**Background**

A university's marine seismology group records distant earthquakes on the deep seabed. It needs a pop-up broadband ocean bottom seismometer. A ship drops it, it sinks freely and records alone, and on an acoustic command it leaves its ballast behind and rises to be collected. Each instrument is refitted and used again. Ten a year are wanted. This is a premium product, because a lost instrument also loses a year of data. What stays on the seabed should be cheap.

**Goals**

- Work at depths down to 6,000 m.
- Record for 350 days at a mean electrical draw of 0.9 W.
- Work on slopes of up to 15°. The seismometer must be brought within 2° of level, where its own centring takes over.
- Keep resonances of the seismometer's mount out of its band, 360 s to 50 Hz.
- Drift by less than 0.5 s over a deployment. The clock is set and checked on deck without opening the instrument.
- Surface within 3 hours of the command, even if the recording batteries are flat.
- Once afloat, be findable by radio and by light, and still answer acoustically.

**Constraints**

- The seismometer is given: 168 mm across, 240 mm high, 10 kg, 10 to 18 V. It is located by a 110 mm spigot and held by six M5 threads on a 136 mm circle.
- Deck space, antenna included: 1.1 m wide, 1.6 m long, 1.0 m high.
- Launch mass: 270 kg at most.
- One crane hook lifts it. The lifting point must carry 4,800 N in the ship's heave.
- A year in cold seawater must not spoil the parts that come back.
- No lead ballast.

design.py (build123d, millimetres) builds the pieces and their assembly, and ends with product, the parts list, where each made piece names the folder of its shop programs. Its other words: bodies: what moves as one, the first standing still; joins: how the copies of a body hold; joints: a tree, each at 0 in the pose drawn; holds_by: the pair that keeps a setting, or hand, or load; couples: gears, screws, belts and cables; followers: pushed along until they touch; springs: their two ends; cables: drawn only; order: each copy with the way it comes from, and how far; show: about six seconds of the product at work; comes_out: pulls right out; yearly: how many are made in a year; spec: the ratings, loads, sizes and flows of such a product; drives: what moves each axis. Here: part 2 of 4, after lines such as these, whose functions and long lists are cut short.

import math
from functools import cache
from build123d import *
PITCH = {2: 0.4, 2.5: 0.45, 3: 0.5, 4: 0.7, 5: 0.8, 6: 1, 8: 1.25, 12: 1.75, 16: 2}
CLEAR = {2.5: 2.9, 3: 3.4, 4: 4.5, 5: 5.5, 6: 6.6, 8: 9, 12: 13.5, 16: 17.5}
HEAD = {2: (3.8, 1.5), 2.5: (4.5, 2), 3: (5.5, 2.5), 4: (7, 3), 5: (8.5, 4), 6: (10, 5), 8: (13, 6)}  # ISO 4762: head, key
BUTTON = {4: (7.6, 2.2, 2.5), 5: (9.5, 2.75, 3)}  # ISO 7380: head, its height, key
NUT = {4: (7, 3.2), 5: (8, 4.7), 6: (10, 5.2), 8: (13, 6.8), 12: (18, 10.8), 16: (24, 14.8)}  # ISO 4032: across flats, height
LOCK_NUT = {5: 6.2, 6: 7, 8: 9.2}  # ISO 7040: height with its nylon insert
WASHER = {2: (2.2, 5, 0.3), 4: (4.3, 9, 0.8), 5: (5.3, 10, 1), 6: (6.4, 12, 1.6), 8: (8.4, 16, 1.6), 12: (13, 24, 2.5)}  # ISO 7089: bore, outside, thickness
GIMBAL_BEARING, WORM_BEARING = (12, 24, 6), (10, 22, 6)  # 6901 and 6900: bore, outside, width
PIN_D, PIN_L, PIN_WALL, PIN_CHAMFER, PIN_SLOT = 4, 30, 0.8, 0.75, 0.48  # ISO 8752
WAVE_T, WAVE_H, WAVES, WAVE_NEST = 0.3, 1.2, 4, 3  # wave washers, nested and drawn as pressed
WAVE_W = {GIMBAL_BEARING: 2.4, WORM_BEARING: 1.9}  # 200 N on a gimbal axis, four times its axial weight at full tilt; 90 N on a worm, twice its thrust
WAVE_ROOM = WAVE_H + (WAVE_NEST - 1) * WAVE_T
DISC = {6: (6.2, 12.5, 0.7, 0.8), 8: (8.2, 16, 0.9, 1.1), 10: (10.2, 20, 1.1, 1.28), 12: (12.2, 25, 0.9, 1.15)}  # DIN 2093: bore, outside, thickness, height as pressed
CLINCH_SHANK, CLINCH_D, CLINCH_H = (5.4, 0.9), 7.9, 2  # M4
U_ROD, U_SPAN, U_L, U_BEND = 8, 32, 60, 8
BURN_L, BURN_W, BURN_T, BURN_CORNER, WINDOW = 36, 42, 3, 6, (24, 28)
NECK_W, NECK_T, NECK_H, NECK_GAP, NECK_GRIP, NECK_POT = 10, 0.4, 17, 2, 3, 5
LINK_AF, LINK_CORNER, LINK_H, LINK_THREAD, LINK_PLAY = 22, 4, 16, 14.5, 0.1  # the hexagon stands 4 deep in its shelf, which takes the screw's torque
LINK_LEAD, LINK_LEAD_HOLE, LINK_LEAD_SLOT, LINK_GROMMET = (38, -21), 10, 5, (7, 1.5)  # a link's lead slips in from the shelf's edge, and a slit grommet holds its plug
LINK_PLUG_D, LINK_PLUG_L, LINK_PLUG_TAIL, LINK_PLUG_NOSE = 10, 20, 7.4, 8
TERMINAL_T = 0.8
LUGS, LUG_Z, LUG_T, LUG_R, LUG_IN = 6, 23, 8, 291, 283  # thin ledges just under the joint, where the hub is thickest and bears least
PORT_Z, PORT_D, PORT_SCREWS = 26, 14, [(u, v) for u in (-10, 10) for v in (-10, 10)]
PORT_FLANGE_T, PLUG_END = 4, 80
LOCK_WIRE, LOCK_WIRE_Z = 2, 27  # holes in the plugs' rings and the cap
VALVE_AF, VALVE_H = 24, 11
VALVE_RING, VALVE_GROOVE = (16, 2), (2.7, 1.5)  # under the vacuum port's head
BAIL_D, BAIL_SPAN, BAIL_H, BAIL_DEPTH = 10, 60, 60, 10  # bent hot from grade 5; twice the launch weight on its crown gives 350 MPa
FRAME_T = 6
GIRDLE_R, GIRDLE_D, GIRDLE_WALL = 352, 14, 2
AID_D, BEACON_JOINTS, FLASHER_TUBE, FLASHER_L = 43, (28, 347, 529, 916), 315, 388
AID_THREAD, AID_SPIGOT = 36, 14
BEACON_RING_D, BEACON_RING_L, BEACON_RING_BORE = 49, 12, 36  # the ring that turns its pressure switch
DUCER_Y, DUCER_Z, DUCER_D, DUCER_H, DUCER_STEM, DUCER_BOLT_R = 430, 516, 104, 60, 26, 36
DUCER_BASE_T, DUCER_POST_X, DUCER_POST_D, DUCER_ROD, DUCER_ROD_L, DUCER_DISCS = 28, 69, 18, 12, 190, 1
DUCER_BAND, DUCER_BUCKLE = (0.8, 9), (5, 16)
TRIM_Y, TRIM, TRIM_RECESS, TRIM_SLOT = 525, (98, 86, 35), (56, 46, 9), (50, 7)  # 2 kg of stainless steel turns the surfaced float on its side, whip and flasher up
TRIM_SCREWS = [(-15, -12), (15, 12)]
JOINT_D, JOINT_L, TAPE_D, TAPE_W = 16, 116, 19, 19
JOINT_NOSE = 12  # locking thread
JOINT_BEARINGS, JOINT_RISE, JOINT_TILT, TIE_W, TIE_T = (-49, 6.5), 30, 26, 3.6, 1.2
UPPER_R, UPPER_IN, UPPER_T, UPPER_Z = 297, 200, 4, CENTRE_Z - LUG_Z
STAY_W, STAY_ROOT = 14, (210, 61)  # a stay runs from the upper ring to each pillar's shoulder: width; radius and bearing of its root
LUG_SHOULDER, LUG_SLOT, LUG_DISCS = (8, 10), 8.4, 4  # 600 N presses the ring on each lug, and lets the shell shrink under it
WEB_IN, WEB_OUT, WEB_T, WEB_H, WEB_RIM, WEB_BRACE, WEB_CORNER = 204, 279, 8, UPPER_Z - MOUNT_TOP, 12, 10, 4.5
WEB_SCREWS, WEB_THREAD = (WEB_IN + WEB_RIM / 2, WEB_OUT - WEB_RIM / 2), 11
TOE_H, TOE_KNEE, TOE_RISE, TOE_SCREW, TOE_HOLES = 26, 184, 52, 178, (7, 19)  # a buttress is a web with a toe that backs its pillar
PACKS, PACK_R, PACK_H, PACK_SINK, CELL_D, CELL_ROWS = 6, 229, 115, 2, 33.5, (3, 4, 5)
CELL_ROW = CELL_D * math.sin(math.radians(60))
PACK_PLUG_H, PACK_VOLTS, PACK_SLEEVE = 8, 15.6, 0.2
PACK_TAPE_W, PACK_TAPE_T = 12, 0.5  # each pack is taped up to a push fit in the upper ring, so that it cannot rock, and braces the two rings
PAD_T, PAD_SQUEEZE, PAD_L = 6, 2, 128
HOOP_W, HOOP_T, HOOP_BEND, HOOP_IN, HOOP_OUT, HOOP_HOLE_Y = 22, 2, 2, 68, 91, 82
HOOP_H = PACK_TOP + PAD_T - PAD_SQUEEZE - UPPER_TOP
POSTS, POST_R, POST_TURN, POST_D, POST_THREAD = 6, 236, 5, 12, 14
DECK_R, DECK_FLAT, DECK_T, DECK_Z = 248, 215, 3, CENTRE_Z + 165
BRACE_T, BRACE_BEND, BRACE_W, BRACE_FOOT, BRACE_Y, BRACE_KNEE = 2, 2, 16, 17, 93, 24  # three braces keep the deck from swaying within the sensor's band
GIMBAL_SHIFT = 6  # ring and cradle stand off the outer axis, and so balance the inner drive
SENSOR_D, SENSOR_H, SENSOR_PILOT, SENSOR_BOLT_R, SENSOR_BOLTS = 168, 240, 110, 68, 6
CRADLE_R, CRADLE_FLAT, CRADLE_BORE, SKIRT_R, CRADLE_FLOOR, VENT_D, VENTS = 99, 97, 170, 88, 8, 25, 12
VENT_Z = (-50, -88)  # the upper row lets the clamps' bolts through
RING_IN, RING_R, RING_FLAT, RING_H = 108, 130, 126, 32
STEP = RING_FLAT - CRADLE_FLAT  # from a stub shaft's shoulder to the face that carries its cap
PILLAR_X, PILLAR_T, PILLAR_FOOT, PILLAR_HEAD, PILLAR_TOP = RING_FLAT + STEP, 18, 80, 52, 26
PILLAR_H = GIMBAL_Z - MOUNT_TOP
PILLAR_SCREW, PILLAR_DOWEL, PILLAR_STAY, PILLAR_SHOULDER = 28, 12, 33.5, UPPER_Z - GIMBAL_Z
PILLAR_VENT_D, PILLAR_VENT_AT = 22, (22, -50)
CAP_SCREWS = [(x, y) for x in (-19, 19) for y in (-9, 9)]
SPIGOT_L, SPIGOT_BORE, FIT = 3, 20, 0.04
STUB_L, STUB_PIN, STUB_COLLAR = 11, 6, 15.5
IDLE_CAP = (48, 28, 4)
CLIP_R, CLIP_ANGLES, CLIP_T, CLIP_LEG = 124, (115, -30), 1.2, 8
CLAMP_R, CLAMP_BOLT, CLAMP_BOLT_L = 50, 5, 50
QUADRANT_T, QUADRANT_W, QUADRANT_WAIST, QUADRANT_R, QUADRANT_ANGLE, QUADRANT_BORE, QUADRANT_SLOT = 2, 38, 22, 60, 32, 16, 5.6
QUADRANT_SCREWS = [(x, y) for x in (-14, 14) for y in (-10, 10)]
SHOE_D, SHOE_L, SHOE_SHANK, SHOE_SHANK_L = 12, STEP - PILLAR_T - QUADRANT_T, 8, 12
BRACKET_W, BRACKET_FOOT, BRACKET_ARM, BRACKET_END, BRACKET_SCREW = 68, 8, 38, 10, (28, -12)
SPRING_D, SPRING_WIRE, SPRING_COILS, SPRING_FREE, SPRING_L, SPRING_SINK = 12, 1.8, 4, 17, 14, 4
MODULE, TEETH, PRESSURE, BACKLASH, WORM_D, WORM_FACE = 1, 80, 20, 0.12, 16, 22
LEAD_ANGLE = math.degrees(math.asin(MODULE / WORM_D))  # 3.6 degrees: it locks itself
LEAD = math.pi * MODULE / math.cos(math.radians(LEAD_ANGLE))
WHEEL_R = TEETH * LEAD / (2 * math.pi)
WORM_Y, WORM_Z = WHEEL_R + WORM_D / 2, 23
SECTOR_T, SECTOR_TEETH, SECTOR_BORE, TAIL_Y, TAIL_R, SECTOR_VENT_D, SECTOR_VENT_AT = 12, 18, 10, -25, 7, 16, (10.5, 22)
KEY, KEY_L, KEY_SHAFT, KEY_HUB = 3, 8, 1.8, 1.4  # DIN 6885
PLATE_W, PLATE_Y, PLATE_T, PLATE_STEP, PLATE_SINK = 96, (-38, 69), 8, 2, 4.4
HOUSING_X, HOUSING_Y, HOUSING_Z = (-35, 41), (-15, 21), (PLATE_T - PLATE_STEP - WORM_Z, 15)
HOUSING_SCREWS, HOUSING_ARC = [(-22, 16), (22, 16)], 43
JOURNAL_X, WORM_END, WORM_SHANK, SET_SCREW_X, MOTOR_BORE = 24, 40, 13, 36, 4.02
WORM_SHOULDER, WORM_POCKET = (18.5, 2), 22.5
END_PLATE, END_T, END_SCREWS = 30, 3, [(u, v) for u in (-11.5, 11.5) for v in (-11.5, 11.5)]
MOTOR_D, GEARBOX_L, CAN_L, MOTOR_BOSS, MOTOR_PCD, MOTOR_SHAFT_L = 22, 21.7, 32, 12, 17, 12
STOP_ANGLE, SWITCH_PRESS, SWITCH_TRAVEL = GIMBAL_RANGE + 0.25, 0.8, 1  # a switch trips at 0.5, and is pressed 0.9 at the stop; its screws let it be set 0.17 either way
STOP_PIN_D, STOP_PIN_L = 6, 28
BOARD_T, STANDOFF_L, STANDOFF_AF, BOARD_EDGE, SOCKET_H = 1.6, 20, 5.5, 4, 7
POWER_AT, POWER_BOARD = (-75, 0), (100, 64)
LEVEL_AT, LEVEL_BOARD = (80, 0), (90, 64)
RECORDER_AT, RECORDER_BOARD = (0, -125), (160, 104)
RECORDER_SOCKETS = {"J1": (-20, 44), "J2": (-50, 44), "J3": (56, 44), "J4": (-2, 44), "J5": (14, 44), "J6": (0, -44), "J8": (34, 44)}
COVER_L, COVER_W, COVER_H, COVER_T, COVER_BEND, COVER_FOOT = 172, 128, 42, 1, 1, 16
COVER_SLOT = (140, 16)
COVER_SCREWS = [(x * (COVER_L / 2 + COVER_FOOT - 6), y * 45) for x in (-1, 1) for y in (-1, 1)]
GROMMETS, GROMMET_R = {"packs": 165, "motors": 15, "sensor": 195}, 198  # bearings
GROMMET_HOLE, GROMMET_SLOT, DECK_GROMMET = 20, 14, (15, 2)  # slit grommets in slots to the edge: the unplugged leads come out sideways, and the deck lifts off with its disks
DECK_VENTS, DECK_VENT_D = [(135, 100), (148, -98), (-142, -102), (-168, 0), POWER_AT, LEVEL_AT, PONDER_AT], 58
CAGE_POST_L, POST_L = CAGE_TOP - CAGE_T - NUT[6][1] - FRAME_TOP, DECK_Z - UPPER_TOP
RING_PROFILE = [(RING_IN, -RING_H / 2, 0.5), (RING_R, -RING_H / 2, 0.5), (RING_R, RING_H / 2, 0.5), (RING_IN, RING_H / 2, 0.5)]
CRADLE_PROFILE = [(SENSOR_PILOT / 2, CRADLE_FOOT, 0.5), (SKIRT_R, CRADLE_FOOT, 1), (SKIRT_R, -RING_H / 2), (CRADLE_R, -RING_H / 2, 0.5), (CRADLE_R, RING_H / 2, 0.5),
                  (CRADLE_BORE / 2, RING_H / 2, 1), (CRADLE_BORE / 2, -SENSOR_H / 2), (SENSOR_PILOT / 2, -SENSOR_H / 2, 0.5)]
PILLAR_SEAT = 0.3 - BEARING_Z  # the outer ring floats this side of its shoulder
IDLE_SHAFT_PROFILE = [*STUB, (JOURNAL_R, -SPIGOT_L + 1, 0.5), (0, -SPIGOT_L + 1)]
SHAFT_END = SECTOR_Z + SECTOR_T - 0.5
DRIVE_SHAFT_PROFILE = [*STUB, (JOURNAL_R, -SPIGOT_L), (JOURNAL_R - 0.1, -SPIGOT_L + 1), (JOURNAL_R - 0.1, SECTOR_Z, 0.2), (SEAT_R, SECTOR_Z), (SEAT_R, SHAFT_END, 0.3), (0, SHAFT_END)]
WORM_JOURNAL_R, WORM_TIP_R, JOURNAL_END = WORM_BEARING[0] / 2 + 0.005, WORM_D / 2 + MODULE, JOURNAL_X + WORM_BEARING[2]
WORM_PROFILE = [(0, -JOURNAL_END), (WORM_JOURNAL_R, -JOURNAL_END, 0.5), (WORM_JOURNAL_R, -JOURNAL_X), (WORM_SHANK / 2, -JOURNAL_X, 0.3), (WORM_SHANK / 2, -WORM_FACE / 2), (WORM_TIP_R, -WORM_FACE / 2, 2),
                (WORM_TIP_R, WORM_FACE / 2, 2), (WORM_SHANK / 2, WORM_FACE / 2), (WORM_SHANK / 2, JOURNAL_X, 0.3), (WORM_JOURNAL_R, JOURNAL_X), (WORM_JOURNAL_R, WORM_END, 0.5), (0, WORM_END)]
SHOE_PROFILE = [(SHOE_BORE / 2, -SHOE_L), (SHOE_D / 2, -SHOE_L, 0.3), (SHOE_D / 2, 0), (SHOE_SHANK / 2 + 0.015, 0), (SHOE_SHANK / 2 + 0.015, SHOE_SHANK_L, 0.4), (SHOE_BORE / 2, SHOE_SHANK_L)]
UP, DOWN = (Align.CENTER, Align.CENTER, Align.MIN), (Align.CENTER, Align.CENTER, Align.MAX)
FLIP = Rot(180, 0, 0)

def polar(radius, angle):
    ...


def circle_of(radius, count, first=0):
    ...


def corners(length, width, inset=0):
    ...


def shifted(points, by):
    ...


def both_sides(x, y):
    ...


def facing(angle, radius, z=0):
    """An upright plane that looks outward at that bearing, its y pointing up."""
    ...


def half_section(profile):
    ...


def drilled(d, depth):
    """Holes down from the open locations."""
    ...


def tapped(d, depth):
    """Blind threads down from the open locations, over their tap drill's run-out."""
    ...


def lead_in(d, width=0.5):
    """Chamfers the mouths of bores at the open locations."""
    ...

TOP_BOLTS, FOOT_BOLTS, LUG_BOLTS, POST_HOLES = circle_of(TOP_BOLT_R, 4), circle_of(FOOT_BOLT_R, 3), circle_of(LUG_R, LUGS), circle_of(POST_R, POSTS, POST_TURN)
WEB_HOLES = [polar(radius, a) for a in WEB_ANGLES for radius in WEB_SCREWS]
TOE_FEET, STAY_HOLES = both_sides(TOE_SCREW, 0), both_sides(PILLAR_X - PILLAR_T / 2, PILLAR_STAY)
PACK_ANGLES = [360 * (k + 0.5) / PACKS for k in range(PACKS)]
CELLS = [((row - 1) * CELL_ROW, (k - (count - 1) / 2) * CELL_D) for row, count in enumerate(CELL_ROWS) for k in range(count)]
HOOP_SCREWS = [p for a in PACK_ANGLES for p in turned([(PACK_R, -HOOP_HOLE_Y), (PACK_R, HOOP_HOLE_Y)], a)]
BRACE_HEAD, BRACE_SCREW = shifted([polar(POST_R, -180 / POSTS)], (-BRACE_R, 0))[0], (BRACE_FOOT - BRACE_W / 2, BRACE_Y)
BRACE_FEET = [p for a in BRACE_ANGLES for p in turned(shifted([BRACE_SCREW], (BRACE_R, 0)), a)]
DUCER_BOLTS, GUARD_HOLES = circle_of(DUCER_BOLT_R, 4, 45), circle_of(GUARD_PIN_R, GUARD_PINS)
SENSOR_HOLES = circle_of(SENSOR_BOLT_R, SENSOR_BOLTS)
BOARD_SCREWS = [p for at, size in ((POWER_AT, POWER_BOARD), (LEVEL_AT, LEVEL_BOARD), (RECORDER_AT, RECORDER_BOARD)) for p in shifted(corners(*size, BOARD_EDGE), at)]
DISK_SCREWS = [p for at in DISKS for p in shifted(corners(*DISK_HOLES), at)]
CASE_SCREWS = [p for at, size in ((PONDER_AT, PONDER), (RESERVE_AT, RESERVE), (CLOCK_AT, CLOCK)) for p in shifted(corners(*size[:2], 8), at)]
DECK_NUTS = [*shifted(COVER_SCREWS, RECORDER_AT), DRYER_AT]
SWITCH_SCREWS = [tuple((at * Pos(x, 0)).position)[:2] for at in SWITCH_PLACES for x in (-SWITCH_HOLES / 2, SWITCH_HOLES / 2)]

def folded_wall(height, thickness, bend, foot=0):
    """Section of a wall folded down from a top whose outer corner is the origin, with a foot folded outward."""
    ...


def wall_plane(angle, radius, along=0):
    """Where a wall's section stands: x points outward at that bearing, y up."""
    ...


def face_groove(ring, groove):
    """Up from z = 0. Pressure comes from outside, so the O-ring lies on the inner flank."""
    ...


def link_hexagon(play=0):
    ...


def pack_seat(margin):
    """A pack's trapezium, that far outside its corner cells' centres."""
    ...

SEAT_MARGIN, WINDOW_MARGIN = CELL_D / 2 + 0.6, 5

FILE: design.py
@cache
def make_upper_ring():
    holes = {CLEAR[6]: POST_HOLES, CLEAR[5]: STAY_HOLES, CLEAR[4]: WEB_HOLES, CLINCH_SHANK[0]: HOOP_SCREWS + BRACE_FEET}
    with BuildPart() as ring:
        with BuildSketch():
            Circle(UPPER_R)
            Circle(UPPER_IN, mode=Mode.SUBTRACT)
            for head, root in zip(STAY_HOLES, both_sides(*polar(*STAY_ROOT))):
                SlotCenterPoint((Vector(head) + Vector(root)) / 2, head, STAY_W)
            with PolarLocations(PACK_R, PACKS, PACK_ANGLES[0]):
                add(pack_seat(SEAT_MARGIN), mode=Mode.SUBTRACT)
            with PolarLocations(PACK_R + CELL_ROW, 1, PACK_ANGLES[0]):  # the pack under the outer motor leaves outward
                Rectangle(UPPER_R - PACK_R, 2 * (CELLS[-1][1] + SEAT_MARGIN), align=(Align.MIN, Align.CENTER), mode=Mode.SUBTRACT)
            with PolarLocations(UPPER_R, LUGS):  # radial slots let the shell shrink under the ring
                SlotCenterToCenter(2 * (UPPER_R - LUG_R + 2), LUG_SLOT, mode=Mode.SUBTRACT)
            for d, points in holes.items():
                with Locations(*points):
                    Circle(d / 2, mode=Mode.SUBTRACT)
        extrude(amount=UPPER_T)
    return ring.part


def web_windows():
    """Two triangles, either side of a brace that runs down from the lug."""
    length, height = WEB_OUT - WEB_IN - 2 * WEB_RIM, WEB_H - 2 * WEB_RIM
    with BuildSketch() as windows:
        with Locations(((WEB_IN + WEB_OUT) / 2, WEB_H / 2)):
            Rectangle(length, height)
            Rectangle(2 * length, WEB_BRACE, rotation=math.degrees(math.atan2(height, length)), mode=Mode.SUBTRACT)
        fillet(windows.vertices(), WEB_CORNER)
    return windows.sketch


def web_outline(toe):
    """x is the radius, y the height over the mounting ring."""
    inner = [(WEB_IN, TOE_RISE), (TOE_KNEE, TOE_H), (PILLAR_X, TOE_H), (PILLAR_X, 0)] if toe else [(WEB_IN, 0)]
    with BuildSketch() as outline:
        Polygon((WEB_OUT, 0), (WEB_OUT, WEB_H), (WEB_IN, WEB_H), *inner, align=None)
        for corner in inner[:2] * toe:
            fillet(outline.vertices().sort_by_distance(corner)[0], WEB_RIM)
    return outline.sketch


def web_threads(toe):
    """Where the M4 threads enter a web's edges, each plane looking out."""
    edges = [((x, y), (0, way)) for x in WEB_SCREWS for y, way in ((0, -1), (WEB_H, 1))]
    edges += [((TOE_SCREW, 0), (0, -1)), *[((PILLAR_X, y), (-1, 0)) for y in TOE_HOLES]] * toe
    return [Plane((*mouth, 0), z_dir=(*out, 0)) for mouth, out in edges]


def web(toe):
    with BuildPart() as plate:
        extrude(web_outline(toe), WEB_T / 2, both=True)
        extrude(web_windows(), WEB_T / 2, both=True, mode=Mode.SUBTRACT)
        with Locations(*web_threads(toe)):
            tapped(4, WEB_THREAD)
    return plate.part


@cache
def make_web():
    return web(toe=False)


@cache
def make_buttress():
    return web(toe=True)


@cache
def make_pack_strap():
    with BuildPart() as strap:
        with Locations((0, 0, HOOP_H)):
            Box(HOOP_W, 2 * (HOOP_IN - HOOP_BEND), HOOP_T, align=UP)
        leg = folded_wall(HOOP_H + HOOP_T, HOOP_T, HOOP_BEND, HOOP_OUT - HOOP_IN - HOOP_T)
        for angle in (90, 270):
            extrude(Pos(0, 0, HOOP_H + HOOP_T) * (wall_plane(angle, HOOP_IN + HOOP_T) * leg), HOOP_W / 2, both=True)
        with Locations((0, -HOOP_HOLE_Y, HOOP_T), (0, HOOP_HOLE_Y, HOOP_T)):
            drilled(CLEAR[4], HOOP_T)
    return strap.part


@cache
def make_pack_pad():
    with BuildPart() as pad:
        with BuildSketch():
            RectangleRounded(HOOP_W - 2, PAD_L, 3)
        extrude(amount=PAD_T)
    return pad.part


@cache
def make_deck_post():
    with BuildPart() as post:
        Cylinder(POST_D / 2, POST_L, align=UP)
        with Locations(Plane.XY.offset(POST_L), Plane.XY.reverse()):
            tapped(6, POST_THREAD)
    return post.part


@cache
def make_deck():
    holes = {CLEAR[6]: POST_HOLES, CLEAR[3]: BOARD_SCREWS + DISK_SCREWS, CLEAR[4]: CASE_SCREWS, CLINCH_SHANK[0]: DECK_NUTS, DECK_VENT_D: DECK_VENTS}
    with BuildPart() as deck:
        with BuildSketch():
            Circle(DECK_R)
            RegularPolygon(DECK_FLAT, POSTS, major_radius=False, rotation=POST_TURN, mode=Mode.INTERSECT)
            for d, points in holes.items():
                with Locations(*points):
                    Circle(d / 2, mode=Mode.SUBTRACT)
            with Locations(*[Rot(0, 0, a) * Pos(GROMMET_R, 0) for a in GROMMETS.values()]):
                Circle(GROMMET_HOLE / 2, mode=Mode.SUBTRACT)
                Rectangle(DECK_R - GROMMET_R, GROMMET_SLOT, align=(Align.MIN, Align.CENTER), mode=Mode.SUBTRACT)
        extrude(amount=DECK_T)
    return deck.part


def brace_outline(height):
    """x runs along the deck's edge, y up. Both ends stand upright, so that their folds are square."""
    head, foot, half = BRACE_HEAD[1], BRACE_Y, BRACE_W / 2
    knees = [(head + half, height - 8), (foot - half, BRACE_KNEE - 5)]
    with BuildSketch() as outline:
        Polygon((foot - half, 0), (foot + half, 0), (foot + half, BRACE_KNEE), knees[0], (head + half, height), (head - half, height), (head - half, height - 13), knees[1], align=None)
        for knee in knees:
            fillet(outline.vertices().sort_by_distance(knee)[0], 4)
    return outline.sketch


@cache
def make_deck_brace():
    """Its head lies on the deck under a post's screw, its foot on the upper ring beside a web."""
    height = POST_L + DECK_T + BRACE_T
    with BuildPart() as brace:
        extrude(Pos(0, 0, height) * (wall_plane(0, 0) * folded_wall(height, BRACE_T, BRACE_BEND, BRACE_FOOT)), 130, both=True)
        with Locations((-BRACE_T - BRACE_BEND, 0, height)):
            Box(BRACE_W / 2 - BRACE_HEAD[0] - BRACE_T - BRACE_BEND, 260, BRACE_T, align=(Align.MAX, Align.CENTER, Align.MAX))
        extrude(Plane.YZ.offset(-50) * brace_outline(height), 100, dir=(1, 0, 0), mode=Mode.INTERSECT)
        with Locations((*BRACE_HEAD, height)):
            drilled(CLEAR[6], BRACE_T)
        with Locations((*BRACE_SCREW, BRACE_T)):
            drilled(CLEAR[4], BRACE_T)
    return brace.part


COVER_SET = COVER_T + COVER_BEND
COVER_WALLS = [(a, COVER_W / 2, COVER_L - 2 * COVER_SET - 2, COVER_H - 1, 0) for a in (90, 270)] + [(a, COVER_L / 2, COVER_W - 2 * COVER_SET - 2, COVER_H, COVER_FOOT) for a in (0, 180)]  # bearing, radius, width, height, foot


@cache
def make_recorder_cover():
    with BuildPart() as cover:
        Box(COVER_L - 2 * COVER_SET, COVER_W - 2 * COVER_SET, COVER_T, align=DOWN)
        for angle, radius, width, height, foot in COVER_WALLS:
            extrude(wall_plane(angle, radius) * folded_wall(height, COVER_T, COVER_BEND, foot), width / 2, both=True)
        with BuildSketch():  # the plugs pass through this slot
            with Locations((0, RECORDER_SOCKETS["J1"][1])):
                SlotOverall(*COVER_SLOT)
        extrude(amount=-COVER_T, mode=Mode.SUBTRACT)
        with Locations((0, 0, COVER_T - COVER_H)), Locations(*COVER_SCREWS):
            drilled(CLEAR[4], COVER_T)
    return cover.part


def bare_board(size):
    with BuildPart() as board:
        with BuildSketch():
            Rectangle(*size)
            with Locations(*corners(*size, BOARD_EDGE)):
                Circle(1.6, mode=Mode.SUBTRACT)
        extrude(amount=BOARD_T)
    return board.part


@cache
def make_power_board():
    return bare_board(POWER_BOARD)


@cache
def make_levelling_board():
    return bare_board(LEVEL_BOARD)


@cache
def make_recorder_board():
    return bare_board(RECORDER_BOARD)


# ---------------------------------------------------------------- Gimbal
def bearing_seat(depth):
    """A bearing's bore and its cap's threads, down from the open locations."""
    drilled(GIMBAL_BEARING[1], depth)
    lead_in(GIMBAL_BEARING[1])
    with Locations(*CAP_SCREWS):
        tapped(4, 10)


def stub_seats(flat, angles, depth, quadrants, off=0):
    """Bores for two stub shafts, each crossed by its spring pin, and threads for so many quadrants, the idle side's first. Both stand that far off along y."""
    seats = [Pos(0, off) * facing(a, flat).location for a in angles]
    with Locations(*seats):
        drilled(GIMBAL_BEARING[0], depth)
        lead_in(GIMBAL_BEARING[0])
    with Locations(*seats[-quadrants:]), Locations(*QUADRANT_SCREWS):
        tapped(4, 8)
    with Locations((0, off, RING_H / 2)), Locations(*[polar(flat - STUB_PIN, a) for a in angles]):
        drilled(4, RING_H)


def clamp_seat():
    """A friction shoe's bore and its spring's pocket, through a pillar or the bracket."""
    with Locations((0, -CLAMP_R)):
        drilled(SHOE_SHANK, PILLAR_T)
        drilled(SPRING_D + 0.5, SPRING_SINK)


PILLAR_TOE = [(0, y - PILLAR_H) for y in TOE_HOLES]


def pillar_outline():
    half = [(PILLAR_FOOT / 2, -PILLAR_H), (PILLAR_FOOT / 2, PILLAR_SHOULDER), (PILLAR_HEAD / 2, PILLAR_SHOULDER), (PILLAR_HEAD / 2, PILLAR_TOP)]
    with BuildSketch() as outline:
        Polygon(*half, *[(-x, y) for x, y in reversed(half)], align=None)
        fillet(outline.vertices().group_by(Axis.Y)[-1], 6)
    return outline.sketch


@cache
def make_pillar():
    with BuildPart() as pillar:
        extrude(pillar_outline(), -PILLAR_T)
        bearing_seat(PILLAR_SEAT)
        clamp_seat()
        for d, points in ((SPIGOT_BORE, [(0, 0)]), (PILLAR_VENT_D, both_sides(*PILLAR_VENT_AT)), (CLEAR[4], PILLAR_TOE)):
            with Locations(*points):
                drilled(d, PILLAR_T)
        with Locations(Plane((0, -PILLAR_H, -PILLAR_T / 2), (1, 0, 0), (0, -1, 0))):
            with GridLocations(2 * PILLAR_SCREW, 0, 2, 1):
                tapped(6, 14)
            with GridLocations(2 * PILLAR_DOWEL, 0, 2, 1):
                drilled(4, 8)
        with Locations(Plane((0, PILLAR_SHOULDER, -PILLAR_T / 2), (1, 0, 0), (0, 1, 0))), GridLocations(2 * PILLAR_STAY, 0, 2, 1):
            tapped(5, 12)  # for the upper ring's stay
        with Locations(Plane((0, PILLAR_TOP, -PILLAR_T / 2), (1, 0, 0), (0, 1, 0))):
            tapped(4, 8)  # for a cable clip
    return pillar.part


BRACKET_HOLES = both_sides(BRACKET_SCREW[0], RING_FLAT + BRACKET_SCREW[1])


@cache
def make_gimbal_ring():
    with BuildPart() as ring:
        revolve(half_section(RING_PROFILE), Axis.Z)
        Box(2 * RING_FLAT, 2 * RING_FLAT, RING_H, mode=Mode.INTERSECT)
        with Locations(facing(90, RING_FLAT), facing(270, RING_FLAT)):
            bearing_seat(RING_FLAT - RING_IN + 2)
        stub_seats(RING_FLAT, (0, 180), RING_FLAT - RING_IN + 2, 2, -GIMBAL_SHIFT)
        with Locations(*[(*polar(CLIP_R, a), RING_H / 2) for a in CLIP_ANGLES]):
            tapped(4, 8)
        with Locations(*[Pos(x, y, -RING_H / 2) * FLIP for x, y in BRACKET_HOLES]):
            tapped(5, 10)
    return ring.part


@cache
def make_cradle():
    with BuildPart() as cradle:
        revolve(half_section(CRADLE_PROFILE), Axis.Z)
        Box(4 * CRADLE_R, 2 * CRADLE_FLAT, 2 * SENSOR_H, mode=Mode.INTERSECT)
        stub_seats(CRADLE_FLAT, (270, 90), CRADLE_FLAT - CRADLE_BORE / 2 + 2, 1)
        with Locations((0, 0, -SENSOR_H / 2)), Locations(*SENSOR_HOLES):
            drilled(CLEAR[5], CRADLE_FLOOR)
        with Locations(*[facing(360 * k / VENTS, SKIRT_R, z) for k in range(VENTS) for z in VENT_Z]):
            drilled(VENT_D, 8)  # lightening holes
    return cradle.part


def arc_slot(radius, half, width):
    """A slot under the axis, its end centres that many degrees either side."""
    with BuildSketch() as slot:
        with BuildLine(mode=Mode.PRIVATE) as path:
            CenterArc((0, 0), radius, -90 - half, 2 * half)
        SlotArc(path.edge(), width)
    return slot.sketch


@cache
def make_quadrant():
    with BuildPart() as quadrant:
        with BuildSketch() as outline:
            with BuildLine():
                rim = CenterArc((0, 0), QUADRANT_R, -90 - QUADRANT_ANGLE, 2 * QUADRANT_ANGLE)
                Polyline(rim @ 1, *[(x * QUADRANT_W / 2, y) for x, y in ((1, -QUADRANT_WAIST), (1, RING_H / 2), (-1, RING_H / 2), (-1, -QUADRANT_WAIST))], rim @ 0)
            make_face()
            fillet(outline.vertices(), 3)
            Circle(QUADRANT_BORE / 2, mode=Mode.SUBTRACT)
            add(arc_slot(CLAMP_R, STOP_ANGLE + 1, QUADRANT_SLOT), mode=Mode.SUBTRACT)
            with Locations(*QUADRANT_SCREWS):
                Circle(CLEAR[4] / 2, mode=Mode.SUBTRACT)
        extrude(amount=QUADRANT_T)
    return quadrant.part


def bracket_outline():
    sole, knee = -RING_H / 2, -RING_H / 2 - BRACKET_FOOT
    half = [(BRACKET_END, -CLAMP_R - BRACKET_END), (BRACKET_ARM / 2, knee), (BRACKET_W / 2, knee), (BRACKET_W / 2, sole)]
    with BuildSketch() as outline:
        Polygon(*half, *[(-x, y) for x, y in reversed(half)], align=None)
        fillet(outline.vertices().group_by(Axis.Y)[0], BRACKET_END)
        fillet(outline.vertices().filter_by(lambda corner: abs(corner.X) == BRACKET_ARM / 2), 4.5)
    return outline.sketch


BRACKET_FEET = [Plane((x, -RING_H / 2 - BRACKET_FOOT, z), (1, 0, 0), (0, -1, 0)) for x, z in both_sides(*BRACKET_SCREW)]


@cache
def make_clamp_bracket():
    """Hangs under the gimbal ring, and does for the inner axis what a pillar does for the outer."""
    with BuildPart() as bracket:
        extrude(bracket_outline(), -PILLAR_T)
        clamp_seat()
        with Locations(*BRACKET_FEET):
            drilled(CLEAR[5], BRACKET_FOOT)
    return bracket.part


@cache
def make_friction_shoe():
    with BuildPart() as shoe:
        revolve(half_section(SHOE_PROFILE), Axis.Z)
    return shoe.part


@cache
def make_clamp_spring():
    with BuildPart() as spring:
        with BuildSketch():
            Circle(SPRING_D / 2)
            Circle(SPRING_D / 2 - SPRING_WIRE, mode=Mode.SUBTRACT)
        extrude(amount=SPRING_L)
    return spring.part


def stub_shaft(profile):
    with BuildPart() as shaft:
        revolve(half_section(profile), Axis.Z)
        with Locations(Plane((0, STUB_COLLAR, -STEP - STUB_PIN), (1, 0, 0), (0, 1, 0))):
            drilled(4, 2 * STUB_COLLAR)
    return shaft.part


@cache
def make_idle_shaft():
    return stub_shaft(IDLE_SHAFT_PROFILE)


KEY_AT = Plane((0, SECTOR_BORE / 2 - KEY_SHAFT, WORM_Z), (0, 0, 1), (0, 1, 0))


@cache
def make_drive_shaft():
    with BuildPart() as shaft:
        add(stub_shaft(DRIVE_SHAFT_PROFILE))
        with BuildSketch(KEY_AT):
            SlotOverall(KEY_L, KEY)
        extrude(amount=KEY, mode=Mode.SUBTRACT)
        with Locations((0, 0, SHAFT_END)):
            tapped(4, 10)
    return shaft.part


def spigot(d, bore, length):
    """A ring under z = 0 that enters a bearing's seat and bears on its outer ring only."""
    revolve(half_section([(bore / 2, 0), (bore / 2, -length), (d / 2 - FIT / 2, -length, 0.3), (d / 2 - FIT / 2, 0)]), Axis.Z)

def end_cap(size, screws, thread, d, bore, length):
    with BuildPart() as cap:
        with BuildSketch():
            RectangleRounded(*size[:2], 2)
            with Locations(*screws):
                Circle(CLEAR[thread] / 2, mode=Mode.SUBTRACT)
        extrude(amount=size[2])
        spigot(d, bore, length)
    return cap.part


IDLE_CAP_SPIGOT = (GIMBAL_BEARING[1], SPIGOT_BORE - 2, SPIGOT_L - WAVE_ROOM)
WORM_CAP_SPIGOT = (WORM_BEARING[1], 17, -HOUSING_X[0] - JOURNAL_END - WAVE_ROOM)  # its wave washers press worm and bearings against the shoulder


@cache
def make_bearing_cap():
    return end_cap(IDLE_CAP, CAP_SCREWS, 4, *IDLE_CAP_SPIGOT)


@cache
def make_worm_cap():
    return end_cap((END_PLATE, END_PLATE, END_T), END_SCREWS, 3, *WORM_CAP_SPIGOT)


def stop_slot():
    """The pin in the sector's tail meets the ends of this slot."""
    width = STOP_PIN_D + 2
    return arc_slot(-TAIL_Y, STOP_ANGLE - math.degrees((width - STOP_PIN_D) / 2 / -TAIL_Y), width)


PLATE_SCREWS = shifted(HOUSING_SCREWS, (0, WORM_Y))


@cache
def make_drive_plate():
    with BuildPart() as plate:
        with BuildSketch():
            with Locations((0, sum(PLATE_Y) / 2)):
                RectangleRounded(PLATE_W, PLATE_Y[1] - PLATE_Y[0], 6)
            Circle(SPIGOT_BORE / 2, mode=Mode.SUBTRACT)
            add(stop_slot(), mode=Mode.SUBTRACT)
        extrude(amount=PLATE_T)
        spigot(GIMBAL_BEARING[1], SPIGOT_BORE, SPIGOT_L)
        with Locations((0, WORM_Y + HOUSING_Y[0], PLATE_T)):  # this shoulder sets the centre distance
            Box(PLATE_W, PLATE_W, PLATE_STEP, align=(Align.CENTER, Align.MIN, Align.MAX), mode=Mode.SUBTRACT)
        with Locations((0, 0, PLATE_T)):
            with Locations(*CAP_SCREWS):
                drilled(8, PLATE_SINK)
            for d, points in ((CLEAR[4], CAP_SCREWS), (CLEAR[5], PLATE_SCREWS), (2, SWITCH_SCREWS)):
                with Locations(*points):
                    drilled(d, PLATE_T)
    return plate.part


@cache
def sector_outline():
    rim = SECTOR_TEETH * 180 / TEETH
    x, y = polar(WHEEL_R + MODULE, 90 - rim)
    touch = math.degrees(math.atan2(y - TAIL_Y, x) - math.acos(TAIL_R / math.hypot(x, y - TAIL_Y)))
    with BuildSketch() as fan:
        with BuildLine():
            teeth = CenterArc((0, 0), WHEEL_R + MODULE, 90 - rim, 2 * rim)
            tail = CenterArc((0, TAIL_Y), TAIL_R, 180 - touch, 180 + 2 * touch)
            Line(teeth @ 1, tail @ 0)
            Line(tail @ 1, teeth @ 0)
        make_face()
    return fan.sketch


def tooth_gap():
    """An involute gap, centred on +y."""
    pressure = math.radians(PRESSURE)
    involute = lambda a: math.tan(a) - a
    half = lambda r: math.degrees((LEAD / 2 + BACKLASH) / (2 * WHEEL_R) - involute(pressure) + involute(math.acos(WHEEL_R * math.cos(pressure) / r)))
    radii = (WHEEL_R - 1.25 * MODULE, WHEEL_R, WHEEL_R + 1.2 * MODULE)
    with BuildSketch() as gap:
        with BuildLine():
            right, left = (ThreePointArc(*[polar(r, 90 + side * half(r)) for r in radii]) for side in (-1, 1))
            Line(right @ 0, left @ 0)
            Line(right @ 1, left @ 1)
        make_face()
    return gap.face()


@cache
def make_sector():
    twist = math.degrees((SECTOR_T + 2) * math.tan(math.radians(LEAD_ANGLE)) / WHEEL_R)
    gap = Solid.extrude_linear_with_rotation(Pos(0, 0, -1) * Rot(0, 0, -twist / 2) * tooth_gap(), (0, 0, 0), (0, 0, SECTOR_T + 2), twist)
    with BuildPart() as sector:
        extrude(sector_outline(), SECTOR_T, dir=(0, 0, 1))
        with PolarLocations(0, SECTOR_TEETH + 1, -SECTOR_TEETH * 180 / TEETH, SECTOR_TEETH * 360 / TEETH, endpoint=True):
            add(gap, mode=Mode.SUBTRACT)
        with Locations((0, 0, SECTOR_T)):
            drilled(SECTOR_BORE, SECTOR_T)
            Box(KEY, SECTOR_BORE / 2 + KEY_HUB, SECTOR_T, align=(Align.CENTER, Align.MIN, Align.MAX), mode=Mode.SUBTRACT)
            with Locations((0, TAIL_Y)):
                drilled(STOP_PIN_D, SECTOR_T)
            with Locations(*both_sides(*SECTOR_VENT_AT)):
                drilled(SECTOR_VENT_D, SECTOR_T)
    return sector.part


WORM_ROOT_R = WORM_D / 2 - 1.2 * MODULE
WORM_GROOVE = LEAD / 2 - 2 * (WORM_D / 2 - WORM_ROOT_R) * math.tan(math.radians(PRESSURE)) + BACKLASH / 2  # its width at the root


@cache
def make_worm():
    flare = (WORM_TIP_R + 0.3 - WORM_ROOT_R) * math.tan(math.radians(PRESSURE))
    with BuildPart() as turn:
        with BuildLine():
            Helix(LEAD, LEAD, WORM_ROOT_R)
        sweep(half_section([(WORM_ROOT_R, -WORM_GROOVE / 2), (WORM_TIP_R + 0.3, -WORM_GROOVE / 2 - flare), (WORM_TIP_R + 0.3, WORM_GROOVE / 2 + flare), (WORM_ROOT_R, WORM_GROOVE / 2)]), is_frenet=True)
    with BuildPart() as worm:
        revolve(half_section(WORM_PROFILE), Axis.Z)
        for k in range(-5, 5):
            add(Pos(0, 0, (k - 0.25) * LEAD) * turn.part, mode=Mode.SUBTRACT)
        with Locations((0, 0, WORM_END)):
            drilled(MOTOR_BORE, WORM_END - JOURNAL_END)
        with Locations(Plane((0, WORM_TIP_R, SET_SCREW_X), (1, 0, 0), (0, 1, 0))):
            drilled(3, WORM_TIP_R)  # M3, onto the flat of the motor's shaft
    return worm.part


HOUSING_ENDS = [Plane((x, 0, 0), (0, 1, 0), (way, 0, 0)) for x, way in zip(HOUSING_X, (-1, 1))]


@cache
def make_worm_housing():
    with BuildPart() as housing:
        with BuildSketch(Plane.XY.offset(HOUSING_Z[0])):
            with Locations((sum(HOUSING_X) / 2, sum(HOUSING_Y) / 2)):
                Rectangle(HOUSING_X[1] - HOUSING_X[0], HOUSING_Y[1] - HOUSING_Y[0])
            with Locations((0, -WORM_Y)):
                Circle(HOUSING_ARC, mode=Mode.SUBTRACT)  # clears the sector
        extrude(amount=HOUSING_Z[1] - HOUSING_Z[0])
        with Locations(HOUSING_ENDS[0]):
            drilled(WORM_BEARING[1], JOURNAL_END - HOUSING_X[0])
            lead_in(WORM_BEARING[1])
            drilled(WORM_SHOULDER[0], HOUSING_X[1] - HOUSING_X[0])
        with Locations(HOUSING_ENDS[1]):
            drilled(WORM_POCKET, HOUSING_X[1] - JOURNAL_END - WORM_SHOULDER[1])
        with Locations(*HOUSING_ENDS), Locations(*END_SCREWS):
            tapped(3, 6)
        with Locations(Plane((SET_SCREW_X, HOUSING_Y[1], 0), (1, 0, 0), (0, 1, 0))):
            drilled(5, HOUSING_Y[1])  # way to the set screw
        with Locations(*[Pos(x, y, HOUSING_Z[0]) * FLIP for x, y in HOUSING_SCREWS]):
            tapped(5, 12)
    return housing.part


MOTOR_HOLES = circle_of(MOTOR_PCD / 2, 4, 45)


@cache
def make_motor_plate():
    with BuildPart() as plate:
        with BuildSketch():
            RectangleRounded(END_PLATE, END_PLATE, 2)
            Circle(MOTOR_BOSS / 2 + 0.05, mode=Mode.SUBTRACT)  # the 22 mm gearbox's pilot
            for d, points in ((CLEAR[3], END_SCREWS), (CLEAR[2.5], MOTOR_HOLES)):
                with Locations(*points):
                    Circle(d / 2, mode=Mode.SUBTRACT)
        extrude(amount=END_T)
    return plate.part


# ---------------------------------------------------------------- Standard parts
def lathe_form(*profile):
    with BuildPart() as form:
        revolve(half_section(list(profile)), Axis.Z)
    return form.part


def hex_socket(z, key, depth):
    extrude(Pos(0, 0, z) * hexagon(key), -depth, mode=Mode.SUBTRACT)


def hexagon(flats):
    with BuildSketch() as outline:
        RegularPolygon(flats / 2, 6, major_radius=False)
    return outline.sketch


@cache
def make_screw(d, length):
    head, key = HEAD[d]
    with BuildPart() as screw:
        revolve(half_section([(0, -length), (d / 2, -length, 0.1 * d), (d / 2, 0), (head / 2, 0), (head / 2, d, 0.1 * d), (0, d)]), Axis.Z)
        hex_socket(d, key, 0.55 * d)
    return screw.part


@cache
def make_button_screw(d, length):
    head, height, key = BUTTON[d]
    with BuildPart() as screw:
        with BuildSketch(Plane.XZ):
            with BuildLine():
                rim, crown = (head / 2, 0.15 * height), (0.2 * head, height)
                Polyline(crown, (0, height), (0, -length), (0.4 * d, -length), (d / 2, 0.1 * d - length), (d / 2, 0), (head / 2, 0), rim)
                RadiusArc(crown, rim, 0.7 * head)
            make_face()
        revolve(axis=Axis.Z)
        hex_socket(height, key, 0.55 * height)
    return screw.part


@cache
def make_set_screw(d, length):
    with BuildPart() as screw:
        revolve(half_section([(0, -length), (d / 2, -length, 0.12 * d), (d / 2, 0), (0, 0)]), Axis.Z)
        hex_socket(0, d / 2, 0.5 * d)
    return screw.part


SHOULDER = {8: (6, 11, 2.5, 13, 5.5, 4), 10: (8, 13, 2.8, 16, 7, 5)}  # ISO 7379: thread, its length and undercut, head, its height, key


@cache
def make_shoulder_screw(d, length):
    thread, reach, undercut, head, height, key = SHOULDER[d]
    neck, shank, top = thread / 2 - 0.7 * PITCH[thread], d / 2 - 0.01, length + height
    with BuildPart() as screw:
        revolve(half_section([(0, -reach), (thread / 2, -reach, 0.6), (thread / 2, -undercut), (neck, -undercut), (neck, 0), (shank, 0, 0.3), (shank, length), (head / 2, length), (head / 2, top, 0.6), (0, top)]), Axis.Z)
        hex_socket(top, key, 0.6 * height)
    return screw.part


@cache
def make_clinch_nut():
    shank, depth = CLINCH_SHANK
    return lathe_form((2, -depth), (shank / 2, -depth), (shank / 2, 0), (CLINCH_D / 2, 0), (CLINCH_D / 2, CLINCH_H), (2, CLINCH_H))


@cache
def make_nut(d, thin=False):
    flats, height = NUT[d][0], d / 2 if thin else NUT[d][1]
    with BuildPart() as nut:
        revolve(half_section([(d / 2, 0), (flats / 2, 0), (0.6 * flats, 0.08 * flats), (0.6 * flats, height - 0.08 * flats), (flats / 2, height), (d / 2, height)]), Axis.Z)
        extrude(hexagon(flats), height, mode=Mode.INTERSECT)
    return nut.part


@cache
def make_lock_nut(d):
    flats, height = NUT[d]
    with BuildPart() as nut:
        add(make_nut(d))
        revolve(half_section([(d / 2, height), (0.47 * flats, height), (0.47 * flats, LOCK_NUT[d], 0.07 * flats), (d / 2, LOCK_NUT[d])]), Axis.Z)
    return nut.part


@cache
def make_sleeve(bore, outside, length):
    return lathe_form((bore / 2, 0), (outside / 2, 0), (outside / 2, length), (bore / 2, length))


def make_washer(d):
    return make_sleeve(*WASHER[d])


@cache
def make_rod(d, length):
    return lathe_form((0, -length), (d / 2, -length, 0.6), (d / 2, 0), (0, 0))


@cache
def make_dowel(d, length):
    return lathe_form((0, 0), (d / 2, 0, 0.1 * d), (d / 2, length, 0.1 * d), (0, length))


@cache
def make_spring_pin():
    with BuildPart() as pin:
        with Locations((0, 0, -PIN_L / 2)):
            Cylinder(PIN_D / 2, PIN_L)
            chamfer(pin.edges().filter_by(GeomType.CIRCLE), PIN_CHAMFER, 0.5 * PIN_WALL)
            Cylinder(PIN_D / 2 - PIN_WALL, PIN_L, mode=Mode.SUBTRACT)
        with Locations((0, -PIN_D / 2, -PIN_L / 2)):
            Box(PIN_SLOT, PIN_D, PIN_L, mode=Mode.SUBTRACT)
    return pin.part


@cache
def make_key():
    with BuildPart() as key:
        with BuildSketch():
            SlotOverall(KEY_L, KEY)
        extrude(amount=KEY)
    return key.part


@cache
def make_u_bolt():
    with BuildPart() as bolt:
        with BuildLine(Plane.YZ):
            FilletPolyline((U_SPAN / 2, U_L), (U_SPAN / 2, -U_ROD / 2), (-U_SPAN / 2, -U_ROD / 2), (-U_SPAN / 2, U_L), radius=U_BEND)
        with BuildSketch(Plane((0, U_SPAN / 2, U_L))):
            Circle(U_ROD / 2)
        sweep()
    return bolt.part


def raceway(radius, width):
    """The track of a bearing's balls, sunk from that radius."""
    return [(radius, width / 2 + 1.3), (radius - 0.6, width / 2 + 0.5), (radius - 0.6, width / 2 - 0.5), (radius, width / 2 - 1.3)]


@cache
def make_inner_ring(bearing):
    bore, _, width = bearing
    rim = bore / 2 + 1.9
    return lathe_form((rim, 0), (bore / 2, 0), (bore / 2, width), (rim, width), *raceway(rim, width))


@cache
def make_outer_ring(bearing):
    """With its balls and shields."""
    bore, outside, width = bearing
    shield, lip = bore / 2 + 2, outside / 2 - 1.9
    return lathe_form((shield, 0.3), (lip, 0.3), (lip, 0), (outside / 2, 0), (outside / 2, width), (lip, width), (lip, width - 0.3), (shield, width - 0.3), *raceway(shield, width))


@cache
def make_wave_spring(bearing):
    outside, wave = bearing[1] - 0.4, (WAVE_H - WAVE_T) / 2
    rim = lambda r: Edge.make_spline([(*polar(r, a), wave * (1 + math.cos(math.radians(WAVES * a)))) for a in range(0, 360, 9)], periodic=True)
    with BuildPart() as spring:
        extrude(Face.make_surface_from_curves(rim(outside / 2 - WAVE_W[bearing]), rim(outside / 2)), WAVE_T, dir=(0, 0, 1))
    return spring.part


@cache
def make_disc_stack(d, count):
    """Disc springs in series, as pressed; the top one bears on its inner rim."""
    bore, outside, thickness, height = DISC[d]
    inner, outer, land = bore / 2, outside / 2, 0.6
    with BuildPart() as stack:
        for k in range(count):
            inside, rim = ((k + 1) * height - thickness, k * height)[::1 if (count - k) % 2 else -1]
            under = [(inner, inside), (inner + land, inside), (outer - land, rim), (outer, rim)]
            revolve(half_section(under + [(r, z + thickness) for r, z in reversed(under)]), Axis.Z)
    return stack.part


@cache
def make_o_ring(bore, cord):
    with BuildPart() as ring:
        Torus((bore + cord) / 2, cord / 2)
    return ring.part


@cache
def make_standoff():
    with BuildPart() as standoff:
        Cylinder(0.59 * STANDOFF_AF, STANDOFF_L, align=UP)
        chamfer(standoff.edges().filter_by(GeomType.CIRCLE), 0.08 * STANDOFF_AF)
        with BuildSketch():
            RegularPolygon(STANDOFF_AF / 2, 6, major_radius=False, rotation=30)
        extrude(amount=STANDOFF_L, mode=Mode.INTERSECT)
        Cylinder(3 / 2, STANDOFF_L, align=UP, mode=Mode.SUBTRACT)
    return standoff.part


@cache
def make_grommet(hole, panel, bore, lip):
    groove, rim = hole / 2, hole / 2 + lip + 0.5
    with BuildPart() as grommet:
        revolve(half_section([(bore / 2, lip, 0.4), (bore / 2, -panel - lip, 0.4), (rim, -panel - lip, 0.8), (rim, -panel), (groove, -panel), (groove, 0), (rim, 0), (rim, lip, 0.8)]), Axis.Z)
        Box(hole, 0.4, 2 * hole, align=(Align.MIN, Align.CENTER, Align.CENTER), mode=Mode.SUBTRACT)  # the slit
    return grommet.part


@cache
def make_cable_clip(d):
    """The origin is under its screw; the cable runs along y."""
    out = CLIP_LEG + d / 2
    with BuildPart() as clip:
        with BuildSketch(Plane.XZ):
            with Locations((-out, 0)):
                Rectangle(out + 5, 2 * CLIP_T, align=Align.MIN)
            with Locations((-out, d / 2 + CLIP_T)):
                Circle(d / 2 + CLIP_T)
                Circle(d / 2, mode=Mode.SUBTRACT)
        extrude(amount=5, both=True)
        with Locations((0, 0, 2 * CLIP_T)):
            drilled(4.4, 2 * CLIP_T)
    return clip.part


TERMINAL_END = 22


@cache
def make_ring_terminal(d):
    with BuildPart() as terminal:
        with BuildSketch():
            Circle(d / 2 + 3)
            Rectangle(TERMINAL_END - 6, 4, align=(Align.MIN, Align.CENTER))
            Circle(d / 2 + 0.2, mode=Mode.SUBTRACT)
        extrude(amount=TERMINAL_T)
        with BuildSketch(Plane((TERMINAL_END, 0, 2.5), z_dir=(-1, 0, 0))):
            Circle(2.5)
        extrude(amount=10)
    return terminal.part


# ---------------------------------------------------------------- Bought units
NECKS_L, NECK_TOP = 2 * NECK_W + NECK_GAP, BURN_T + NECK_H
LINK_TOP = NECK_TOP + NECK_GRIP + LINK_H


@cache
def make_burn_plate():
    """A stiff coated foot and two straight foil necks, which carry the anchor in plain tension and stay with it."""
    with BuildPart() as plate:
        with BuildSketch():
            RectangleRounded(BURN_L, BURN_W, BURN_CORNER)
        extrude(amount=BURN_T)
        with GridLocations(NECK_W + NECK_GAP, 0, 2, 1):
            Box(NECK_W, NECK_T, NECK_TOP + NECK_GRIP, align=UP)
    return plate.part


@cache
def make_burn_link():
    """The head in which the necks' ends, their lead and an insulated M8 insert are potted. The screw's shoulder seats on the insert; the head rises with the sphere."""
    with BuildPart() as link:
        extrude(Pos(0, 0, LINK_TOP) * link_hexagon(), -LINK_H)
        chamfer(link.edges().group_by(Axis.Z)[-1], 1)
        with Locations((0, 0, NECK_TOP)):
            Box(NECKS_L, NECK_POT, NECK_GRIP, align=UP)
            Box(NECKS_L, NECK_T, NECK_GRIP, align=UP, mode=Mode.SUBTRACT)
        with Locations((0, 0, LINK_TOP)):
            drilled(8, LINK_THREAD)
    return link.part


LINK_PLUG_FOOT = -FRAME_T - 2 * LINK_GROMMET[1]


@cache
def make_link_plug():
    """On the end of a link's own lead; it stands on the grommet, its tail through it."""
    body, tail, nose = LINK_PLUG_D / 2, LINK_PLUG_TAIL / 2, LINK_PLUG_NOSE / 2
    return lathe_form((0, LINK_PLUG_FOOT), (tail, LINK_PLUG_FOOT, 1), (tail, 0), (body, 0), (body, LINK_PLUG_L / 2), (nose, LINK_PLUG_L / 2), (nose, LINK_PLUG_L - 2, 0.5), (0, LINK_PLUG_L - 2))


@cache
def make_link_socket():
    body, nose, mouth = LINK_PLUG_D / 2 + 1, LINK_PLUG_NOSE / 2, LINK_PLUG_L / 2
    return lathe_form((0, LINK_PLUG_L), (nose, LINK_PLUG_L), (nose, mouth), (body, mouth, 0.5), (body, mouth + LINK_PLUG_L), (3, 2 * LINK_PLUG_L), (0, 2 * LINK_PLUG_L))


@cache
def make_trim_weight():
    """A diver's weight, with the two slots for its belt."""
    with BuildPart() as weight:
        with BuildSketch():
            RectangleRounded(*TRIM[:2], 8)
        extrude(amount=TRIM[2])
        fillet(weight.edges().filter_by(Plane.XY), 4)
        with BuildSketch(Plane.XY.offset(TRIM[2])):
            RectangleRounded(*TRIM_RECESS[:2], 6)
        extrude(amount=-TRIM_RECESS[2], mode=Mode.SUBTRACT)
        with BuildSketch(), Locations(*[(0, y) for _, y in TRIM_SCREWS]):
            SlotOverall(*TRIM_SLOT)
        extrude(amount=TRIM[2], mode=Mode.SUBTRACT)
    return weight.part


@cache
def make_connector():
    with BuildPart() as connector:
        with BuildSketch():
            RectangleRounded(29, 29, 4)
            with Locations(*PORT_SCREWS):
                Circle(CLEAR[4] / 2, mode=Mode.SUBTRACT)
        extrude(amount=PORT_FLANGE_T)
        revolve(half_section([(0, -10), (PORT_D / 2 - FIT, -10, 0.5), (PORT_D / 2 - FIT, 0), (10, 0), (10, 20, 0.5), (0, 20)]), Axis.Z)  # the stem carries its own O-rings
    return connector.part


def wired_ring(*profile):
    """A locking ring, with holes for its locking wire."""
    with BuildPart() as ring:
        revolve(half_section(list(profile)), Axis.Z)
        with Locations(*[facing(a, max(r for r, *_ in profile), LOCK_WIRE_Z) for a in range(60, 420, 120)]):
            drilled(LOCK_WIRE, LOCK_WIRE)
    return ring.part


@cache
def make_plug_ring():
    return wired_ring((10, 10), (12.5, 10, 0.5), (12.5, 18), (11.5, 18), (11.5, 20), (12.5, 20), (12.5, 32, 0.5), (0, 32), (0, 20), (10, 20))


@cache
def make_plug_boot():
    return lathe_form((0, 32), (12, 32, 1), (12, 64), (6.5, PLUG_END), (0, PLUG_END))


@cache
def make_blanking_cap():
    return wired_ring((10, 10), (12.5, 10, 0.5), (12.5, 30, 1), (8.5, 30), (8.5, 33), (10.5, 33), (10.5, 38, 1.5), (0, 38), (0, 20), (10, 20))


@cache
def make_vacuum_port():
    with BuildPart() as port:
        revolve(half_section([(0, -12), (6, -12, 0.8), (6, 0), (VALVE_AF / 2, 0), (VALVE_AF / 2, 1), (0, 1)]), Axis.Z)
        extrude(Pos(0, 0, 1) * hexagon(VALVE_AF), VALVE_H - 1)
        face_groove(VALVE_RING, VALVE_GROOVE)
        revolve(half_section([(7, VALVE_H), (7, VALVE_H - 1), (7.5, VALVE_H - 1), (7.5, VALVE_H)]), Axis.Z, mode=Mode.SUBTRACT)  # the edge of its poppet
    return port.part


ROPE_D = 10


@cache
def make_rope_hitch():
    """Turns of the lifting rope round the crown of the bail."""
    with BuildPart() as hitch:
        with Locations(*[Rot(0, a, 0) * Pos(0, 0, BAIL_SPAN / 2) * Rot(0, 90, 0) for a in (-46, -30, -14, 14, 30, 46)]):
            Torus((BAIL_D + ROPE_D) / 2 + 0.1, ROPE_D / 2)
        with Locations(Pos(0, 0, BAIL_SPAN / 2 + 12)):
            Torus(12, ROPE_D / 2 + 0.5)
    return hitch.part


@cache
def make_beacon_switch():
    foot, spigot = BEACON_JOINTS[0], AID_THREAD / 2
    seat, ring = BEACON_RING_BORE / 2, BEACON_RING_L
    return lathe_form((0, 1), (seat, 1, 1), (seat, ring), (AID_D / 2, ring), (AID_D / 2, foot), (spigot, foot), (spigot, foot + AID_SPIGOT), (0, foot + AID_SPIGOT))


@cache
def make_beacon_ring():
    return lathe_form((BEACON_RING_BORE / 2, 0, 0.5), (BEACON_RING_D / 2, 0, 2), (BEACON_RING_D / 2, BEACON_RING_L, 1), (BEACON_RING_BORE / 2, BEACON_RING_L))


def screwed_tube(foot, head):
    """The half section of a tube's two ends, each with a socket."""
    socket, depth = AID_THREAD / 2, AID_SPIGOT + 2
    return [(0, foot + depth), (socket, foot + depth), (socket, foot), (AID_D / 2, foot)], [(AID_D / 2, head), (socket, head), (socket, head - depth), (0, head - depth)]


def spigot_under(z):
    return [(0, z - AID_SPIGOT), (AID_THREAD / 2, z - AID_SPIGOT), (AID_THREAD / 2, z)]


@cache
def make_beacon_tube():
    foot, head = screwed_tube(*BEACON_JOINTS[:2])
    return lathe_form(*foot, *head)


@cache
def make_beacon_nose():
    _, foot, head, _ = BEACON_JOINTS
    return lathe_form(*spigot_under(foot), (AID_D / 2, foot), (AID_D / 2, 423), (AID_D / 2 + 1.5, 423), (AID_D / 2 + 1.5, 468), (7, head), (3, head), (3, head - 12), (0, head - 12))


@cache
def make_beacon_whip():
    *_, foot, head = BEACON_JOINTS
    return lathe_form((0, foot - 10), (3, foot - 10), (3, foot), (4.5, foot), (3.5, 883), (6, 883), (6, 904), (3.5, 904), (3.5, head), (2, head), (2, head + 8), (0, head + 8))


@cache
def make_beacon_tip():
    with BuildPart() as tip:
        with Locations((0, 0, BEACON_JOINTS[-1])):
            Cylinder(7.5, 18, align=UP)
        fillet(tip.edges().group_by(Axis.Z)[-1], 7)
        fillet(tip.edges().group_by(Axis.Z)[0], 3)
        with Locations(Plane.XY.offset(BEACON_JOINTS[-1]).reverse()):
            drilled(4, 10)
    return tip.part


@cache
def make_flasher_tube():
    return lathe_form((0, 0), (AID_D / 2, 0, 2), *screwed_tube(0, FLASHER_TUBE)[1])


@cache
def make_flasher_lens():
    foot, collar = FLASHER_TUBE, FLASHER_TUBE + 13
    with BuildPart() as lens:
        grooves = [[(r, z - 0.8), (r - 0.8, z), (r, z + 0.8)] for r, z in ((AID_D / 2 + 2, collar - 4), (AID_D / 2, collar + 6))]
        revolve(half_section([*spigot_under(foot), (AID_D / 2 + 2, foot, 0.5), *grooves[0], (AID_D / 2 + 2, collar, 1), (AID_D / 2, collar), *grooves[1], (AID_D / 2, FLASHER_L), (0, FLASHER_L)]), Axis.Z)
        fillet(lens.edges().group_by(Axis.Z)[-1], AID_D / 2 - 1)
    return lens.part


DUCER_TAIL = -DUCER_BASE_T - 40


@cache
def make_transducer_foot():
    with BuildPart() as foot:
        revolve(half_section([(0, DUCER_TAIL), (7, DUCER_TAIL), (DUCER_STEM / 2, DUCER_TAIL + 18), (DUCER_STEM / 2, 0), (DUCER_D / 2, 0, 1), (DUCER_D / 2, 12), (0, 12)]), Axis.Z)
        with Locations((0, 0, 12)):  # the band that holds the boot, and its buckle
            Cylinder(DUCER_D / 2 + DUCER_BAND[0], DUCER_BAND[1], align=DOWN)
            with PolarLocations(DUCER_D / 2 + 1, 1, -12):
                Box(*DUCER_BUCKLE, DUCER_BAND[1], align=DOWN)
        with Locations(Plane.XY.reverse()), Locations(*DUCER_BOLTS):
            drilled(5, 10)
    return foot.part


@cache
def make_transducer_head():
    return lathe_form((0, 12), (DUCER_D / 2, 12), (DUCER_D / 2, DUCER_H, 3), (5, DUCER_H), (5, DUCER_H + 3, 1), (0, DUCER_H + 3))


@cache
def make_joint_socket():
    return lathe_form((0, 0), (5, 0), (JOINT_D / 2, 8), (JOINT_D / 2, JOINT_L / 2), (JOINT_NOSE / 2, JOINT_L / 2), (JOINT_NOSE / 2, JOINT_L / 2 - JOINT_NOSE), (0, JOINT_L / 2 - JOINT_NOSE))


@cache
def make_joint_plug():
    ribs = [p for z in range(JOINT_L // 2 + 4, JOINT_L - 24, 5) for p in ((JOINT_D / 2, z), (JOINT_D / 2 - 1, z + 1), (JOINT_D / 2, z + 2))]
    nose = [(0, JOINT_L / 2 - JOINT_NOSE + 2), (JOINT_NOSE / 2, JOINT_L / 2 - JOINT_NOSE + 2), (JOINT_NOSE / 2, JOINT_L / 2)]
    return lathe_form(*nose, (JOINT_D / 2, JOINT_L / 2), *ribs, (JOINT_D / 2, JOINT_L - 4), (5, JOINT_L), (0, JOINT_L))


@cache
def make_tie(d):
    """Drawn round the girdle, at the origin, and a lead or the taped end of an in-line joint."""
    span = (GIRDLE_D + d) / 2
    with BuildSketch() as bundle:
        with BuildLine():
            CenterArc((0, 0), GIRDLE_D / 2 + 0.2, 0, 360)
            CenterArc((span, 0), d / 2 + 0.2, 0, 360)
        make_hull()
    with BuildPart() as tie:
        with BuildSketch():
            add(offset(bundle.sketch, TIE_T, mode=Mode.PRIVATE))
            add(bundle.sketch, mode=Mode.SUBTRACT)
        extrude(amount=TIE_W / 2, both=True)
        with Locations((span + d / 2 + TIE_T + 2, 0)):
            Box(4.6, 6.4, 6.2)  # its ratchet
    return tie.part


@cache
def make_cell_pack():
    with BuildPart() as pack:
        with BuildSketch():
            add(pack_seat(CELL_D / 4))
            with Locations(*CELLS):
                Circle(CELL_D / 2 + PACK_SLEEVE)  # double-D cells in their sleeve
        extrude(amount=PACK_H)
        with Locations((CELL_ROW, 0, PACK_H)):
            Box(10, 14, PACK_PLUG_H, align=UP)
    return pack.part


@cache
def make_pack_tape():
    with BuildPart() as tape:
        with BuildSketch():
            add(pack_seat(CELL_D / 2 + PACK_SLEEVE + PACK_TAPE_T))
            add(pack_seat(CELL_D / 2 + PACK_SLEEVE), mode=Mode.SUBTRACT)
        extrude(amount=PACK_TAPE_W)
    return tape.part


TILT_AT, TILT = (0, -42), (44, 26, 12)
TILT_SCREWS = shifted([(-17, 0), (17, 0)], TILT_AT)
SENSOR_PLUG = (0, 44, SENSOR_H / 2 + 11)
